Hi Jonas, the wind farm service crews keep asking us for a replacement oil filter element for their turbine gearboxes, and I'd like us to make our own. Think 1,500 a year. It sits upright in the gearbox filter housing, takes in ISO VG 320 oil all round its outside at -20 to +90 °C, and gives it back clean at the bottom. It must filter to 10 µm, with at least 3.5 m² of fine medium so that it lasts between the six-monthly services. The housing has no bypass, so the element needs one: it should open somewhere between 3.5 and 4.5 bar and pass the full 200 l/min below 6 bar. Even then, all that oil has to be strained to 50 µm. If the pressure runs away, the element must stand 15 bar from outside without collapsing.

The housing is fixed. Its bore is 190 mm. At the bottom is a 96 mm outlet spigot, 20 mm long, with a flat seat round it out to 150 mm. The cover's underside closes 992 mm above that seat and carries a blind 80 mm spigot, also 20 mm long. We have to seal on both. With the cover off, the housing's rim is 900 mm above the seat. One person changes the element up in the nacelle with gloves on, using no tools except for the cover, so keep it under 10 kg and let them pull with 300 N in total without bending anything for good.

On money: I want a factory cost below €200, and I can't put more than €15,000 into tooling. How you make it and who supplies what is up to you.

## Design

**What the housing and the oil ask for**

Three pressures matter. In normal running the difference across the element stays below the bypass setting. Around 4 bar the bypass must open. At 15 bar the clean side must still be standing. The other loads are a 300 N pull at service and the end thrust. If I treat the whole 149 mm pack as a piston, 15 bar pushes down with 1.5 × π/4 × 149² = 26 kN. It presses the element onto its seat, which is the right direction.

**Two stages in one column**

I need a fine pack, a coarse strainer and a valve between them. One option is to nest the strainer inside the fine pack. That frees the column for about 970 mm of fine medium, some 4.3 m², but the cover's blind spigot plugs the middle of the top, so dirty oil would need ports through the cap around it. Stacking the strainer above the fine pack lets oil enter both from outside, and the fine pack still has room. I stack them: fine stage below, strainer above, valve in the joint, outlet at the bottom.

The fine pack is 149 mm over the tips and 834 mm high, with 132 pleats on a 116 mm root circle. One pleat uses about 33.7 mm of medium, and 824 mm of height is free of epoxy, so 132 × 33.7 × 824 gives 3.7 m². With 110 pleats I would have 3.1 m² and miss the target. The medium is 10 µm glass fibre between polyester fleeces. The strainer uses 50 µm stainless wire cloth, 96 pleats and 0.38 m². At 200 l/min the oil crosses it at 9 mm/s.

A helical fleece band, 32 mm wide at 46.2 mm pitch, keeps the fine pleats evenly spaced. It leaves 14.2 mm gaps for oil. It is glued to the tips, and three hot-melt beads run along its outside.

**Standing up to 15 bar**

The medium leans on a perforated tube, 115 mm outside with a 4 mm wall, in 6061-T6 aluminium, because steel makes the used element too heavy. The weld softens the metal beside it to a yield of about 115 MPa, and I count the whole tube as that soft. Strength is easy: hoop stress is 1.5 × 115 / (2 × 4) = 22 MPa, or 31 MPa along a column of holes. End thrust across a row of holes gives 26 kN / 723 mm² = 36 MPa.

Buckling decides the wall. A long plain tube of this size buckles at 2E/(1-ν²) × (t/D)³, about 74 bar with D as the mean diameter of 111 mm. I take half of that, 37 bar, for the holes. With its radius 1% out of true, the tube sees 28 MPa of hoop stress and 51 MPa of bending at 20 bar. Between the holes that makes 113 MPa, so 20 bar is my estimate. A 2.5 mm wall, enough in steel, starts at only 19 bar in aluminium before any holes, so it fails.

Each row has 21 holes of 8 mm, with the weld line left plain. The strainer gets the same tube, cut to 127 mm, so one sheet thickness, hole pattern and rolling setup serve both. At this volume the sheet is punched on standard tools, rolled and butt-welded. That asks for plain margins at the ends and seam.

**Caps, and why they are turned**

Each pack end and tube end must be closed against dirty oil. Every cap has an open channel, 151 mm outside, around a 105.5 mm hub that centres the tube. Epoxy stands 6 mm deep in it and seals all the pleat ends at once. A further strip of epoxy closes each pack's side seam.

Pressed caps would be cheaper per piece, but there are four shapes. At an assumed €12,000 a die that is €48,000, over three times the tooling budget. So the caps are turned from 6061-T6, channels included. Seal bore and groove are cut in one chucking.

The bottom bore is 96.2 mm and the top bore 80.2 mm. Both hold a bought 3.53 mm NBR O-ring in a 2.85 mm gland, a 19% squeeze, behind a 20° lead-in. The overall length is 990 mm, so the cover limits lift to 2 mm, and both seals stay on their spigots.

**The valve in the joint**

The middle joint is a collar on the fine stage with a cup for the strainer on top. A flanged steel nipple passes through both. The valve cage screws onto it as a nut and clamps the stack, so the valve needs no separate fixing. One O-ring seals the face between cup and collar, and another seals the nipple in the cup.

The nipple's 40 mm bore is the valve seat. At 4 bar the poppet feels 0.4 × π/4 × 40² = 503 N. The spring has 5 mm wire, 35 mm mean diameter and five active coils, which gives about 29 N/mm. Fitted 17 mm short, it holds about 500 N. Springs vary, so its retainer is threaded: one turn is 1.5 mm, or about 0.35 bar. Each valve is set on a test stand and locked.

The poppet moves down 8 mm to a shoulder in the cage. The spring then carries about 730 N, equal to 5.8 bar on the seat, and is still 12 mm from solid. Six 16 mm windows lead the oil into the main tube.

**Getting it out with gloves on**

The handles must fold inside a 190 mm bore and under the cover. Pivots in the top cap would be the obvious place, but its rim has only 3 mm of solid metal above the channel, too little for a 3.4 mm hole. The collar has 13 mm, so two wire handles pivot there in blind holes that do not open the clean side. Folded, their grips rest on the top cap's rim and the element measures about 171 mm across. With the cover off, each handle swings out about 15° before it meets the housing's rim, which opens roughly 35 mm for fingers.

The wire is 3.2 mm stainless spring steel. With 150 N spread over the 108 mm span of the grip, the bow sees 75 × (62 - 27) = 2,600 N·mm, or about 820 MPa, against a yield near 1,300 MPa. The ends are bent slightly short of square, so they press into their holes and bind, and a handle stays where it is put. A wire former makes them without special dies. The grips are cut NBR hose, stretched on.

**Order of assembly**

1. Build the valve through the collar and cup, set its pressure and lock it.
2. Close the fine pack's seam, slide in its tube, and wind on the band with its beads.
3. Pot that stage into the bottom cap, then turn it over and pot on the collar.
4. Pot the strainer and its tube into the cup, then pot on the top cap upside down, in a jig that holds the length.
5. Fit the two spigot O-rings and spring the handles in.

**Check against the brief**

- Fine medium, 3.5 m²: met by calculation, 3.7 m². The 10 µm rating and six-month life are to be tested.
- Opening at 3.5 to 4.5 bar: met by calculation, 3.8 to 4.0 bar depending on where the cone seals on its narrow land, and every valve is set.
- 200 l/min below 6 bar: to be tested. I estimate about 5 bar, but cold oil may need more. At full lift the poppet still covers the lower part of each window and leaves about 780 mm² of the 1,206. Full lift alone takes 5.8 bar, so the cold oil's loss through mesh, seat and windows has to be worked out before release. If the total passes 6 bar, the valve needs a softer spring and wider windows.
- Bypass oil strained to 50 µm: the only route to the valve is through the mesh. Cloth and seals are to be tested.
- 15 bar: to be tested. The tube's estimate is 20 bar, with the metal softened by the weld allowed for, and it depends on roundness.
- -20 to +90 °C: NBR and warm-cured epoxy are chosen for it; the bonds are to be tested.
- Housing: met, 171 mm in 190 mm and a nominal 990 mm under 992 mm, as long as the potting jig holds the length. At 90 °C the aluminium grows about 0.8 mm more than a steel housing, which still leaves 1.2 mm. Both spigots are sealed.
- Under 10 kg: met by calculation, about 6.7 kg new and dry. A used element also holds oil, so its weight is to be tested. The 3.7 m² of 0.5 mm medium takes up 1.8 l; if three quarters of that is oil, it adds 1.2 kg and makes 7.9 kg. With tubes in 2.5 mm steel the used element comes to 10.3 kg and misses. The aluminium pair weighs 2.8 kg instead of 5.0 kg and costs a little pleat depth.
- 300 N pull: met by calculation with a hand's width on each grip. A hook at mid-bow could overload the wire: 75 × 62 = 4,650 N·mm makes 1,450 MPa. All 300 N on one grip makes about 1,630 MPa, also above yield. The wire must therefore grow to 4 mm, with holes to match, which brings both below 850 MPa.
- No tools beyond the cover: met. The grip with gloves on is to be tested.
- €200: not costed. The shared tube pattern and the valve that clamps its own joint serve it; the turned caps cost more per piece and work against it. I need quotes for caps, tubes and media before release.
- €15,000 tooling: not costed. No piece needs a casting or press die, but the potting jigs and test stand must be priced. Whether they keep up with 1,500 a year isn't shown; it depends on the epoxy's cure time.

I accept two weak spots. The M50 threads engage over only about a fifth of their diameter, which is short, but 15 bar on the poppet pulls with only 2.6 kN, about 3 MPa of shear over half their 10.5 mm. The clamping torque adds to that and is still to be set. O-ring squeeze could range from 13 to 26% at the tolerance limits. A third I don't accept: the element is tall and narrow and tips at under 8°, so out of its housing it should be laid down. Its carton, which isn't in the model yet, needs cradles in both base and lid, so that the new element and the used one can lie flat at the same time without rolling, which adds to the cost.

design.py (build123d, millimetres) builds the pieces and their assembly, and ends with product, the parts list, where each made piece names the folder of its shop programs. Its other words: bodies: what moves as one, the first standing still; joins: how the copies of a body hold; joints: a tree, each at 0 in the pose drawn; holds_by: the pair that keeps a setting, or hand, or load; stops: copies that meet at the end of a range; springs: their two ends; order: each copy with the way it comes from, and how far; show: about six seconds of the product at work; along: threaded on before the wire is fixed; part_of: the larger machine; in_place: wound, tied or threaded where it sits; yearly: how many are made in a year; spec: the ratings, loads, sizes and flows of such a product; tools: tool points with their payload.

FILE: design.py
"""Two-stage filter element for a wind turbine gearbox: 10 um glass fibre, and 50 um mesh ahead of a 4 bar bypass valve."""
from math import asin, ceil, cos, degrees, radians, sin, tan

from build123d import *


# Caps, cup and collar
LENGTH, CAP_D, COLLAR_D = 990, 155, 154
BOTTOM_H, COLLAR_H, CUP_H, TOP_H = 10, 21, 11, 11
JOINT_Z = 852  # the mesh cup lies on the collar here
LIP_D, LIP_H = 88, 5
EDGE = 0.5
FLOOR, CHANNEL_H, CHANNEL_D = 3, 8, 151  # potting channels
OUTLET_SPIGOT, OUTLET_H = 96, 14
COVER_SPIGOT, SPIGOT_PLAY = 80, 0.2  # blind spigot of the housing's cover
CORD, OUTLET_RING, COVER_RING = 3.53, 94.84, 78.97  # ISO 3601-1 sizes 240 and 235
GLAND, GROOVE_W, GROOVE_AT = 2.85, 4.8, 6  # static radial grooves, 19% squeeze
LEAD_H, LEAD_ANGLE = 2, 20
JOINT_CORD, RECESS_D, RECESS_H = 3, 60, 2.4  # face seal between cup and collar

# Support tubes
TUBE_D, TUBE_WALL, WELD_GAP = 115, 4, 0.2  # holds to about 20 bar when 1% oval and as soft as its weld
TUBE_PLAY = 1.5  # over the hubs, for ovality and the weld's root
HOLE_D, HOLES_ROUND, ROW_PITCH, TUBE_MARGIN = 8, 22, 13, 18  # a quarter open

# Pleat packs, potting and wrap
MAIN_D, MAIN_PLEATS = 149, 132
MESH_D, MESH_PLEATS = 150, 96
MEDIUM, FOLD_R = 0.5, 0.5  # all layers of a pack as one ply
ROOT_D = TUBE_D + 1
POT_H, POT_UNDER, SEAM_W, SEAM_INSET = 6, 1, 8, 0.05
WRAP_PITCH, WRAP_W, WRAP_T, WRAP_START = 46.2, 32, 0.5, -45
BEAD_D, BEAD_PITCH, BEAD_END = 0.8, 11, 3

# Bypass valve
OPEN_BAR, COLLAPSE_BAR, LIFT = 4, 15, 8
SEAT_BORE, SEAT_LAND, SEAT_HOLE, PLAY = 40, 0.5, 52, 0.1
SEAT_RING, SEAT_GROOVE_W, SEAT_GROOVE_AT = 46, 4, 4.5  # seals the seat in the cup; drawn stretched in its groove, 20% squeeze
GUIDE_PLAY = 0.3  # clears the dirt that passes the mesh
FLANGE_D, FLANGE_H, FLANGE_AF = 64, 6, 60
THREAD_D, THREAD_P, NOSE_H = 50, 1.5, 12  # M50 x 1.5 ring thread, seven turns engaged
THREAD_EDGE, RELIEF_W, NECK_D, RELIEF_D = 1, 4, 47.6, 50.6
CAGE_D, CAGE_H, GUIDE_D, LEDGE_D, ADJUST_H = 58, 83, 47, 43, 18
WINDOWS, WINDOW_D, WINDOW_DOWN = 6, 16, 21
POPPET_H, POPPET_HEAD, POPPET_TIP, POCKET_D = 35, 7, 36, 42
WIRE, SPRING_D, COILS, SPRING_FITTED, SPRING_FREE = 5, 40, 5, 55, 72  # 505 N fitted
RETAINER_H, RETAINER_FLOOR, KEY_AF, KEY_PLAY = 12, 8, 17, 0.2  # for an ISO 2936 hex key

# Handles
PIVOT_X, PIVOT_Z, PIVOT_HOLE = 55, 844, 3.4
PIVOT_FLOOR = 44  # blind holes, on one axis for each handle
HANDLE_WIRE, CORNER_R, LEG_Y, LEG_H = 3.2, 6.5, 62, 134
BOW_R, BOW_ANGLE, BOW_TILT = 84, 40, 10
HANDLE_FREE = -5.5  # degrees: the ends are bent short of square, so they press in and bind
GRIP_D = 7
GRIP_BORE = 2.8  # stretched over the wire
LEAN_RIGHT, LEAN_LEFT = 16, 22
FOLDED, HANGING = 0, 160  # the grip meets the top cap, and the wrap

HUB_D = TUBE_D - 2 * TUBE_WALL - TUBE_PLAY
COLLAR_Z = JOINT_Z - COLLAR_H
TOP_Z = LENGTH - LIP_H - TOP_H
MAIN_TUBE_H = COLLAR_Z + CHANNEL_H - FLOOR
MESH_Z = JOINT_Z + FLOOR
MESH_TUBE_H = TOP_Z + CHANNEL_H - MESH_Z
MAIN_H, MESH_H = MAIN_TUBE_H - 2 * POT_UNDER, MESH_TUBE_H - 2 * POT_UNDER
WRAP_Z, WRAP_H = FLOOR + POT_H, MAIN_TUBE_H - 2 * POT_H
BEAD_R, BEAD_TURNS = (MAIN_D + BEAD_D) / 2 + WRAP_T, (WRAP_H - 2 * BEAD_END) / WRAP_PITCH
SEAT_Z, SHANK_H = COLLAR_Z - NOSE_H, NOSE_H + COLLAR_H + CUP_H
CAGE_Z = COLLAR_Z - CAGE_H
POPPET_Z = SEAT_Z + SEAT_LAND + (SEAT_BORE - POPPET_TIP) / 2 - POPPET_H
LEDGE_H = POPPET_Z - LIFT - CAGE_Z
SPRING_Z = POPPET_Z + POPPET_H - POPPET_HEAD - SPRING_FITTED
UP = (Align.CENTER, Align.CENTER, Align.MIN)


def turned(outside, inside):
    """A turned body from its outer and inner contour, each as (diameter, z) from the bottom up."""
    with BuildPart() as body:
        with BuildSketch(Plane.XZ):
            Polygon(*[(d / 2, z) for d, z in outside + inside[::-1]], align=None)
        revolve(axis=Axis.Z)
    return body.part


def band(d, z0, z1, edge=EDGE):
    """A diameter with both edges chamfered; a bore takes a negative edge."""
    return [(d - 2 * edge, z0), (d, z0 + abs(edge)), (d, z1 - abs(edge)), (d - 2 * edge, z1)]


def seal_bore(d, height):
    """A bore with a lead-in at z = 0."""
    return [(d + 2 * LEAD_H * tan(radians(LEAD_ANGLE)), 0), (d, LEAD_H), (d, height - EDGE), (d + 2 * EDGE, height)]


def upended(contour, height):
    return [(d, height - z) for d, z in reversed(contour)]


def ring(outer, inner, z, height):
    return turned([(outer, z), (outer, z + height)], [(inner, z), (inner, z + height)])


def seal_groove(spigot):
    return ring(spigot + 2 * GLAND, spigot, GROOVE_AT - GROOVE_W / 2, GROOVE_W)


BOTTOM_OUT = band(CAP_D, 0, BOTTOM_H) + [(HUB_D, BOTTOM_H)] + band(HUB_D, 0, OUTLET_H)[2:]
BOTTOM_IN = seal_bore(OUTLET_SPIGOT + SPIGOT_PLAY, OUTLET_H)


def make_bottom_cap():
    with BuildPart() as cap:
        add(turned(BOTTOM_OUT, BOTTOM_IN))
        add(seal_groove(OUTLET_SPIGOT), mode=Mode.SUBTRACT)
        add(ring(CHANNEL_D, HUB_D, FLOOR, BOTTOM_H), mode=Mode.SUBTRACT)
    return cap.part


TOP_ALL = TOP_H + LIP_H
TOP_OUT = band(CAP_D, 0, TOP_H) + [(LIP_D, TOP_H)] + band(LIP_D, 0, TOP_ALL)[2:]
TOP_IN = upended(seal_bore(COVER_SPIGOT + SPIGOT_PLAY, TOP_ALL), TOP_ALL)


def make_top_cap():
    with BuildPart() as cap:
        add(turned(TOP_OUT, TOP_IN))
        add(seal_groove(COVER_SPIGOT), mode=Mode.SUBTRACT)
        add(ring(CHANNEL_D, HUB_D, 0, CHANNEL_H), mode=Mode.SUBTRACT)
    return cap.part


CUP_OUT, CUP_IN = band(CAP_D, 0, CUP_H), upended(seal_bore(SEAT_HOLE, CUP_H), CUP_H)


def make_mesh_cup():
    with BuildPart() as cup:
        add(turned(CUP_OUT, CUP_IN))
        add(ring(CHANNEL_D, HUB_D, FLOOR, CHANNEL_H), mode=Mode.SUBTRACT)
    return cup.part


COLLAR_OUT = band(COLLAR_D, 0, COLLAR_H)
COLLAR_IN = band(SEAT_HOLE, 0, COLLAR_H - RECESS_H, -EDGE) + [(RECESS_D, COLLAR_H - RECESS_H), (RECESS_D, COLLAR_H)]


def make_collar():
    with BuildPart() as collar:
        add(turned(COLLAR_OUT, COLLAR_IN))
        add(ring(CHANNEL_D, HUB_D, 0, CHANNEL_H), mode=Mode.SUBTRACT)
        for side in (1, -1):
            with BuildSketch(Plane.XZ.offset(side * PIVOT_FLOOR)):
                with Locations((0, PIVOT_Z - COLLAR_Z)), GridLocations(2 * PIVOT_X, 0, 2, 1):
                    Circle(PIVOT_HOLE / 2)
            extrude(amount=side * COLLAR_D / 2, mode=Mode.SUBTRACT)
    return collar.part


def perforation(height):
    """(degrees from the weld, z) of each hole: staggered rows, plain along the weld and at the ends."""
    rows = (height - 2 * TUBE_MARGIN) // ROW_PITCH + 1
    first = (height - (rows - 1) * ROW_PITCH) / 2
    return [((k + 0.75 + row % 2 / 2) * 360 / HOLES_ROUND, first + row * ROW_PITCH)
            for row in range(rows) for k in range(HOLES_ROUND - 1)]


def support_tube(height):
    """Rolled sheet, butt-welded along +x."""
    with BuildPart() as tube:
        with BuildSketch():
            Circle(TUBE_D / 2)
            Circle(TUBE_D / 2 - TUBE_WALL, mode=Mode.SUBTRACT)
            Rectangle(TUBE_D, WELD_GAP, align=(Align.MIN, Align.CENTER), mode=Mode.SUBTRACT)
        extrude(amount=height)
        with Locations(*[Rot(Z=a) * Pos((TUBE_D - TUBE_WALL) / 2, 0, z) * Rot(Y=90) for a, z in perforation(height)]):
            Cylinder(HOLE_D / 2, 2 * TUBE_WALL, mode=Mode.SUBTRACT)
    return tube.part


def make_main_tube():
    return support_tube(MAIN_TUBE_H)


def make_mesh_tube():
    return support_tube(MESH_TUBE_H)


def flank(d, pleats, side):
    """Tip and root end of the first flank, on its dirty face (side 1) or its clean face (-1)."""
    tip = Vector(d / 2 - FOLD_R - MEDIUM, 0)
    root = Vector(ROOT_D / 2 + FOLD_R + MEDIUM, 0).rotate(Axis.Z, 180 / pleats)
    lean = degrees(asin((2 * FOLD_R + MEDIUM) / (tip - root).length))
    normal = (tip - root).normalized().rotate(Axis.Z, 90 + lean)
    return tip + normal * (FOLD_R + MEDIUM * (1 + side) / 2), root - normal * (FOLD_R + MEDIUM * (1 - side) / 2)


def seam_edge(d, pleats, side, inset=0):
    """The first flank runs on straight to the pack's outside; a point on it, inset from there."""
    tip, root = flank(d, pleats, side)
    return tip + (tip - root) * ((d / 2 - SEAM_INSET - inset - tip.X) / (tip.X - root.X))


def mirrored(point):
    return Vector(point.X, -point.Y)


def pleat_face(d, pleats, side):
    """Flanks and folds of one face of the medium, all the way round."""
    tip, root = flank(d, pleats, side)
    pleat = [tip, root] + [mirrored(p).rotate(Axis.Z, 360 / pleats) for p in (root, tip)]
    points = [p.rotate(Axis.Z, k * 360 / pleats) for k in range(pleats) for p in pleat]
    points[0] = seam_edge(d, pleats, side)
    points[-1] = mirrored(points[0])
    crests = [ROOT_D / 2 + MEDIUM * (1 + side) / 2, d / 2 - MEDIUM * (1 - side) / 2] * pleats
    flanks = [Edge.make_line(a, b) for a, b in zip(points[::2], points[1::2])]
    folds = [Edge.make_three_point_arc(a, (a + b).normalized() * r, b) for a, b, r in zip(points[1::2], points[2::2], crests)]
    return flanks, folds


def pleat_section(d, pleats):
    """One sheet folded round the tube; its two ends stand side by side at +x."""
    faces = [edge for side in (1, -1) for edges in pleat_face(d, pleats, side) for edge in edges]
    with BuildSketch() as section:
        with BuildLine() as ends:
            Line(seam_edge(d, pleats, 1), seam_edge(d, pleats, -1))
            mirror(about=Plane.XZ)
        make_face([*ends.edges(), *faces])
    return section.sketch


def seam_section(d, pleats):
    tip, foot = seam_edge(d, pleats, -1), seam_edge(d, pleats, -1, SEAM_W)
    with BuildSketch() as section:
        with BuildLine():
            Polyline(tip, foot, mirrored(foot), mirrored(tip), close=True)
        make_face()
    return section.sketch


def prism(section, height):
    with BuildPart() as body:
        extrude(section, amount=height, dir=(0, 0, 1))
    return body.part


def make_main_pack():
    return prism(pleat_section(MAIN_D, MAIN_PLEATS), MAIN_H)


def make_mesh_pack():
    return prism(pleat_section(MESH_D, MESH_PLEATS), MESH_H)


def make_main_seam():
    return prism(seam_section(MAIN_D, MAIN_PLEATS), MAIN_H)


def make_mesh_seam():
    return prism(seam_section(MESH_D, MESH_PLEATS), MESH_H)


def potting(d, pleats):
    """The epoxy in a channel, round the end of a pack."""
    sunk = [prism(section(d, pleats), POT_H) for section in (pleat_section, seam_section)]
    with BuildPart() as bed:
        add(ring(CHANNEL_D, TUBE_D, 0, POT_H))
        with Locations((0, 0, POT_UNDER)):
            add(sunk, mode=Mode.SUBTRACT)
    return bed.part


def make_main_potting():
    return potting(MAIN_D, MAIN_PLEATS)


def make_mesh_potting():
    return potting(MESH_D, MESH_PLEATS)


def coiled(section, r, turns):
    """Right-handed; its middle line leaves z = 0 at +x."""
    with BuildPart() as coil:
        for k in range(ceil(turns)):
            path = Edge.make_helix(WRAP_PITCH, WRAP_PITCH * min(1, turns - k), r, center=(0, 0, k * WRAP_PITCH))
            with BuildSketch(Plane.XZ), Locations((r, k * WRAP_PITCH)):
                add(section)
            sweep(path=path, is_frenet=True)
    return coil.part


def make_wrap():
    coil = coiled(Rectangle(WRAP_T, WRAP_W), (MAIN_D + WRAP_T) / 2, ceil(WRAP_H / WRAP_PITCH) + 2)
    with BuildPart() as wrap:
        with Locations((0, 0, -WRAP_PITCH)):
            add(coil)
        Box(CAP_D, CAP_D, WRAP_H, align=UP, mode=Mode.INTERSECT)
    return wrap.part


def make_glue_bead():
    return coiled(Circle(BEAD_D / 2), BEAD_R, BEAD_TURNS)


SEAT_OUT = (band(THREAD_D, 0, NOSE_H, THREAD_EDGE)[:2] + [(THREAD_D, NOSE_H + RELIEF_W)] + band(SEAT_HOLE - PLAY, NOSE_H + RELIEF_W, SHANK_H)[:2]
            + [(SEAT_HOLE - PLAY, SHANK_H)] + band(FLANGE_D, SHANK_H, SHANK_H + FLANGE_H))
SEAT_IN = band(SEAT_BORE, 0, SHANK_H + FLANGE_H, -SEAT_LAND)
SEAT_GROOVE_D, SEAT_GROOVE_Z = SEAT_HOLE - 2 * RECESS_H, JOINT_Z - SEAT_Z + SEAT_GROOVE_AT - SEAT_GROOVE_W / 2


def make_valve_seat():
    """A flanged nipple: with the cage as its nut it clamps the mesh cup on the collar."""
    with BuildPart() as seat:
        add(turned(SEAT_OUT, SEAT_IN))
        add(ring(THREAD_D, NECK_D, NOSE_H, RELIEF_W), mode=Mode.SUBTRACT)
        add(ring(SEAT_HOLE, SEAT_GROOVE_D, SEAT_GROOVE_Z, SEAT_GROOVE_W), mode=Mode.SUBTRACT)
        Box(2 * FLANGE_D, FLANGE_AF, SHANK_H + FLANGE_H, align=UP, mode=Mode.INTERSECT)
    return seat.part


CAGE_OUT = band(CAGE_D, 0, CAGE_H)
GUIDE_TOP, LEDGE_FOOT = CAGE_H - NOSE_H - RELIEF_W, ADJUST_H + RELIEF_W
CAGE_IN = [(THREAD_D + 2 * EDGE, 0), (THREAD_D, EDGE), (THREAD_D, LEDGE_FOOT), (LEDGE_D, LEDGE_FOOT), (LEDGE_D, LEDGE_H),
           (GUIDE_D, LEDGE_H), (GUIDE_D, GUIDE_TOP), (THREAD_D, GUIDE_TOP), (THREAD_D, CAGE_H - EDGE), (THREAD_D + 2 * EDGE, CAGE_H)]


def make_valve_cage():
    with BuildPart() as cage:
        add(turned(CAGE_OUT, CAGE_IN))
        for z in (ADJUST_H, GUIDE_TOP):
            add(ring(RELIEF_D, THREAD_D, z, RELIEF_W), mode=Mode.SUBTRACT)
        with Locations((0, 0, CAGE_H - WINDOW_DOWN)), PolarLocations(CAGE_D / 2, WINDOWS):
            Cylinder(WINDOW_D / 2, CAGE_D / 2, rotation=(0, 90, 0), mode=Mode.SUBTRACT)
    return cage.part


POPPET_D = GUIDE_D - GUIDE_PLAY
POPPET_OUT = band(POPPET_D, 0, POPPET_H)[:2] + [(POPPET_D, POPPET_H - (POPPET_D - POPPET_TIP) / 2), (POPPET_TIP, POPPET_H)]
POPPET_IN = [(POCKET_D, 0), (POCKET_D, POPPET_H - POPPET_HEAD), (0, POPPET_H - POPPET_HEAD), (0, POPPET_H)]


def make_poppet():
    return turned(POPPET_OUT, POPPET_IN)


def make_valve_spring():
    return ring(SPRING_D, SPRING_D - 2 * WIRE, 0, SPRING_FITTED)


RETAINER_OUT = band(THREAD_D, 0, RETAINER_H, THREAD_EDGE)
RETAINER_IN = [(0, 0), (0, RETAINER_FLOOR), (POCKET_D, RETAINER_FLOOR), (POCKET_D, RETAINER_H)]


def make_spring_retainer():
    """Sets the opening pressure; its key socket also vents the room behind the poppet."""
    with BuildPart() as retainer:
        add(turned(RETAINER_OUT, RETAINER_IN))
        with BuildSketch():
            RegularPolygon((KEY_AF + KEY_PLAY) / 2, 6, major_radius=False)
        extrude(amount=RETAINER_FLOOR, mode=Mode.SUBTRACT)
    return retainer.part


BOW_PLANE = Plane(origin=(0, 0, LEG_H)).rotated((0, -BOW_TILT, 0))


def bow():
    """The arc under the grip, which follows the top cap's rim when the handle is folded in."""
    a = radians(BOW_ANGLE)
    y = BOW_R * sin(a)
    x = (LEG_Y - y) * tan(a)
    return Edge.make_three_point_arc(*[BOW_PLANE.from_local_coords(p) for p in ((x, -y), (x + BOW_R * (1 - cos(a)), 0), (x, y))])


def handle_path():
    """The wire's centre line; its ends lie on the y axis, about which it swings."""
    with BuildLine() as path:
        for side, bow_end in ((-1, bow() @ 0), (1, bow() @ 1)):
            corners = [Vector(0, side * PIVOT_FLOOR, 0), Vector(0, side * LEG_Y, 0), Vector(0, side * LEG_Y, LEG_H), bow_end]
            here = corners[0]
            for corner, onward in zip(corners[1:], corners[2:]):
                u, v = (corner - here).normalized(), (onward - corner).normalized()
                setback = CORNER_R * tan(radians(u.get_angle(v) / 2))
                Line(here, corner - u * setback)
                TangentArc(corner - u * setback, here := corner + v * setback, tangent=u)
            Line(here, bow_end)
        add(bow())
    return path.wire()


def make_handle():
    path = handle_path()
    with BuildPart() as handle:
        with BuildSketch(Plane(path @ 0, z_dir=path % 0)):
            Circle(HANDLE_WIRE / 2)
        sweep(path=path)
    return handle.part


def make_grip():
    path = bow()
    with BuildPart() as grip:
        with BuildSketch(Plane(path @ 0, z_dir=path % 0)):
            Circle(GRIP_D / 2)
            Circle(GRIP_BORE / 2, mode=Mode.SUBTRACT)
        sweep(path=path)
    return grip.part


def make_o_ring(bore, cord):
    with BuildPart() as o_ring:
        Torus((bore + cord) / 2, cord / 2)
    return o_ring.part


if __name__ == "__main__":
    main_potting, mesh_potting, handle, grip = make_main_potting(), make_mesh_potting(), make_handle(), make_grip()
    rear, over = Rot(Z=90), Rot(X=180)
    wound, bead = Pos(0, 0, WRAP_Z) * Rot(Z=WRAP_START), make_glue_bead()
    right = Pos(PIVOT_X, 0, PIVOT_Z) * Rot(Y=LEAN_RIGHT)
    left = Rot(Z=180) * Pos(PIVOT_X, 0, PIVOT_Z) * Rot(Y=LEAN_LEFT)
    assembly = Compound(children=[
        Pos(0, 0, 0) * make_bottom_cap(),  # Bottom cap-1
        Pos(0, 0, GROOVE_AT) * make_o_ring(OUTLET_RING, CORD),  # Outlet O-ring-1
        Pos(0, 0, FLOOR) * rear * make_main_tube(),  # Main tube-1
        Pos(0, 0, FLOOR + POT_UNDER) * rear * make_main_pack(),  # Main pack-1
        Pos(0, 0, FLOOR + POT_UNDER) * rear * make_main_seam(),  # Main seam-1
        Pos(0, 0, FLOOR) * rear * main_potting,  # Main potting-1
        Pos(0, 0, FLOOR + MAIN_TUBE_H) * rear * over * main_potting,  # Main potting-2
        wound * make_wrap(),  # Wrap-1
        *[wound * Pos(Z=BEAD_END) * Rot(Z=360 * (BEAD_END + k * BEAD_PITCH) / WRAP_PITCH) * bead for k in (-1, 0, 1)],  # Glue bead
        Pos(0, 0, COLLAR_Z) * make_collar(),  # Collar-1
        Pos(0, 0, JOINT_Z - RECESS_H / 2) * make_o_ring(SEAT_HOLE, JOINT_CORD),  # Collar O-ring-1
        Pos(0, 0, JOINT_Z) * make_mesh_cup(),  # Mesh cup-1
        Pos(0, 0, SEAT_Z) * make_valve_seat(),  # Valve seat-1
        Pos(0, 0, JOINT_Z + SEAT_GROOVE_AT) * make_o_ring(SEAT_GROOVE_D, JOINT_CORD),  # Seat O-ring-1
        Pos(0, 0, CAGE_Z) * make_valve_cage(),  # Valve cage-1
        Pos(0, 0, POPPET_Z) * make_poppet(),  # Poppet-1
        Pos(0, 0, SPRING_Z) * make_valve_spring(),  # Valve spring-1
        Pos(0, 0, SPRING_Z - RETAINER_FLOOR) * make_spring_retainer(),  # Spring retainer-1
        Pos(0, 0, MESH_Z) * rear * make_mesh_tube(),  # Mesh tube-1
        Pos(0, 0, MESH_Z + POT_UNDER) * rear * make_mesh_pack(),  # Mesh pack-1
        Pos(0, 0, MESH_Z + POT_UNDER) * rear * make_mesh_seam(),  # Mesh seam-1
        Pos(0, 0, MESH_Z) * rear * mesh_potting,  # Mesh potting-1
        Pos(0, 0, MESH_Z + MESH_TUBE_H) * rear * over * mesh_potting,  # Mesh potting-2
        Pos(0, 0, TOP_Z) * make_top_cap(),  # Top cap-1
        Pos(0, 0, TOP_Z + GROOVE_AT) * make_o_ring(COVER_RING, CORD),  # Top O-ring-1
        *[place * handle for place in (right, left)],  # Handle
        *[place * grip for place in (right, left)],  # Grip
    ])


def made(name, material, finish, **more):
    return {name: {"folder": name.lower().replace(" ", "_"), "material": material, "finish": finish, **more}}


def thread(male, z, length):
    return {"male": male, "d": THREAD_D, "pitch": THREAD_P, "from": [0, 0, z], "to": [0, 0, z + length]}


def put(copy, way, travel):
    return {"put": [copy], "from": [0, 0, way], "travel": travel}


def poured(copy):
    return {"put": [copy], "in_place": "poured"}


ALUMINIUM, STEEL, EPOXY = "aluminium 6061-T6", "free-cutting steel 11SMnPb30", "cast epoxy"
HANDLES = [("right handle", 1, 1, LEAN_RIGHT), ("left handle", 2, -1, LEAN_LEFT)]
BEADS = [f"Glue bead-{n}" for n in (1, 2, 3)]
BONDS = {
    "Main potting-1": ["Bottom cap-1", "Main tube-1", "Main pack-1"],
    "Main potting-2": ["Collar-1", "Main tube-1", "Main pack-1"],
    "Mesh potting-1": ["Mesh cup-1", "Mesh tube-1", "Mesh pack-1"],
    "Mesh potting-2": ["Top cap-1", "Mesh tube-1", "Mesh pack-1"],
    "Main seam-1": ["Main pack-1"],
    "Mesh seam-1": ["Mesh pack-1"],
    "Wrap-1": ["Main pack-1", *BEADS],
    "Valve cage-1": ["Valve seat-1", "Spring retainer-1"],  # screwed; the glue is only threadlocker
}

product = {
    "name": "Two-stage filter element for a wind turbine gearbox",
    "yearly": 1500,
    "part_of": "wind turbine gearbox oil filter",
    "pieces": {
        **made("Bottom cap", ALUMINIUM, "aluminium"),
        **made("Collar", ALUMINIUM, "polished aluminium"),
        **made("Mesh cup", ALUMINIUM, "polished aluminium"),
        **made("Top cap", ALUMINIUM, "polished aluminium"),
        **made("Main tube", ALUMINIUM, "aluminium"),
        **made("Mesh tube", ALUMINIUM, "aluminium"),
        **made("Main pack", "fabric", "#f4f3ee fabric"),  # 10 um glass fibre between polyester fleeces
        **made("Mesh pack", "fabric", "#45464b fabric"),  # 50 um woven 316 stainless wire cloth on its backing
        **made("Wrap", "fabric", "#efefe8 fabric"),  # non-woven polyester fleece
        **made("Glue bead", "PA6", "#dfdfcf plastic", flexible=True),  # polyamide hot melt, laid molten
        **made("Main seam", EPOXY, "#d8cfae plastic"),
        **made("Mesh seam", EPOXY, "#3a3a3c plastic"),
        **made("Main potting", EPOXY, "#d8cfae plastic"),
        **made("Mesh potting", EPOXY, "#3a3a3c plastic"),
        **made("Valve seat", STEEL, "blackened steel", threads=[thread(True, 0, NOSE_H)]),
        **made("Valve cage", ALUMINIUM, "aluminium", threads=[thread(False, 0, ADJUST_H), thread(False, CAGE_H - NOSE_H, NOSE_H)]),
        **made("Poppet", STEEL, "blackened steel"),
        **made("Valve spring", "spring steel", "steel"),
        **made("Spring retainer", STEEL, "blackened steel", threads=[thread(True, 0, RETAINER_H)]),
        **made("Handle", "stainless spring steel 301", "stainless steel", flexible=True),
        **made("Grip", "rubber NBR", "#9a9b9d rubber"),
        "Outlet O-ring": {"bought": f"ORING {OUTLET_RING}x{CORD}", "material": "rubber NBR"},
        "Top O-ring": {"bought": f"ORING {COVER_RING}x{CORD}", "material": "rubber NBR"},
        "Seat O-ring": {"bought": f"ORING {SEAT_RING}x{JOINT_CORD}", "material": "rubber NBR"},
        "Collar O-ring": {"bought": f"ORING {SEAT_HOLE}x{JOINT_CORD}", "material": "rubber NBR"},
    },
    "bodies": {"element": ["Collar-1"], "poppet": ["Poppet-1"], **{name: [f"Handle-{n}", f"Grip-{n}"] for name, n, _, _ in HANDLES}},
    "joins": [
        *[[copy, other, "glue"] for copy, others in BONDS.items() for other in others],
        *[[f"Grip-{n}", f"Handle-{n}", "press"] for _, n, _, _ in HANDLES],  # the hose is stretched over the wire
    ],
    "joints": [
        {"name": "valve", "type": "slide", "on": "element", "moves": "poppet", "at": [0, 0, SEAT_Z], "axis": [0, 0, -1], "range": [0, LIFT]},
        *[{"name": name, "type": "hinge", "on": "element", "moves": name, "at": [side * PIVOT_X, 0, PIVOT_Z], "axis": [0, side, 0],
           "range": [FOLDED - lean, HANGING - lean], "holds_by": [f"Handle-{n}", "Collar-1"]}  # the sprung ends bind in their holes
          for name, n, side, lean in HANDLES],
    ],
    "stops": [
        {"joint": "valve", "at": 0, "between": ["Poppet-1", "Valve seat-1"]},
        {"joint": "valve", "at": LIFT, "between": ["Poppet-1", "Valve cage-1"]},
        *[{"joint": name, "at": FOLDED - lean, "between": [f"Grip-{n}", "Top cap-1"]} for name, n, _, lean in HANDLES],
        *[{"joint": name, "at": HANGING - lean, "between": [f"Grip-{n}", "Wrap-1"]} for name, n, _, lean in HANDLES],
    ],
    "springs": [{"copy": "Valve spring-1", "from": ["element", [0, 0, SPRING_Z]], "to": ["poppet", [0, 0, SPRING_Z + SPRING_FITTED]]}],
    "order": [  # each bed of epoxy is poured into its open channel, and the stage is then pushed into it
        {"group": "valve", "steps": [
            {"put": ["Collar-1"]}, put("Collar O-ring-1", 1, 20), put("Mesh cup-1", 1, 30),
            {"group": "seat", "steps": [{"put": ["Valve seat-1"]}, put("Seat O-ring-1", -1, 50)]}, put("@seat", 1, 60),
            {"group": "cage", "steps": [{"put": ["Valve cage-1"]}, put("Poppet-1", 1, 70)]}, put("@cage", -1, 40),
            put("Valve spring-1", -1, 80), put("Spring retainer-1", -1, 30), poured("Main potting-2")]},
        {"group": "main stage", "steps": [
            {"put": ["Main pack-1"]}, poured("Main seam-1"), put("Main tube-1", 1, 850),
            *[{"put": [copy], "in_place": "wound"} for copy in ["Wrap-1", *BEADS]]]},
        {"group": "mesh stage", "steps": [{"put": ["Mesh pack-1"]}, poured("Mesh seam-1"), put("Mesh tube-1", 1, 140)]},
        *[{"group": name, "steps": [{"put": [f"Handle-{n}"]}, {"put": [f"Grip-{n}"], "along": f"Handle-{n}"}]} for name, n, _, _ in HANDLES],
        {"put": ["Bottom cap-1"]}, poured("Main potting-1"), put("@main stage", 1, 30),
        put("@valve", 1, 110),  # joined and cured upside down
        poured("Mesh potting-1"), put("@mesh stage", 1, 30),
        {"group": "top", "steps": [{"put": ["Top cap-1"]}, poured("Mesh potting-2")]},
        put("@top", 1, 30),  # joined and cured upside down
        put("Outlet O-ring-1", -1, 20), put("Top O-ring-1", 1, 20),
        *[{"put": [f"@{name}"], "from": [side, 0, 0], "travel": 40} for name, _, side, _ in HANDLES],  # legs sprung apart
    ],
    "show": [
        {"move": {name: FOLDED - lean for name, _, _, lean in HANDLES}, "seconds": 1},
        {"move": {"valve": LIFT}, "seconds": 1.2},
        {"move": {"valve": 0}, "seconds": 1.2},
        {"move": {name: 60 - lean for name, _, _, lean in HANDLES}, "seconds": 1.5},
        {"move": {name: 0 for name, *_ in HANDLES}, "seconds": 1.2},
    ],
    "spec": {
        "size": [None, CAP_D, LENGTH],
        "grams": 6700,
        "mates": [["Bottom cap-1", f"spigot {OUTLET_SPIGOT}"], ["Top cap-1", f"spigot {COVER_SPIGOT}"]],
        "swap": {"pull": [0, 0, 1], "grip": "Grip-1", "release": "housing cover", "live": False, "tools": True},  # by both grips
        "work": [{"drive": "valve", "by": "fluid", "out": "valve", "travel": LIFT}],
        "loads": [{"in": "Main tube-1", "bar": COLLAPSE_BAR},  # the pressure acts from outside, through the pack
                  *[{"on": f"Handle-{n}", "newtons": 150, "way": [side * sin(radians(lean)), 0, cos(radians(lean))]} for _, n, side, lean in HANDLES]],
        "flows": [{"of": "mineral oil", "bar": OPEN_BAR, "in": [0, 0, LENGTH - 2], "out": [0, 0, 2], "open": {"valve": LIFT}, "shut": {"valve": 0}}],
    },
}
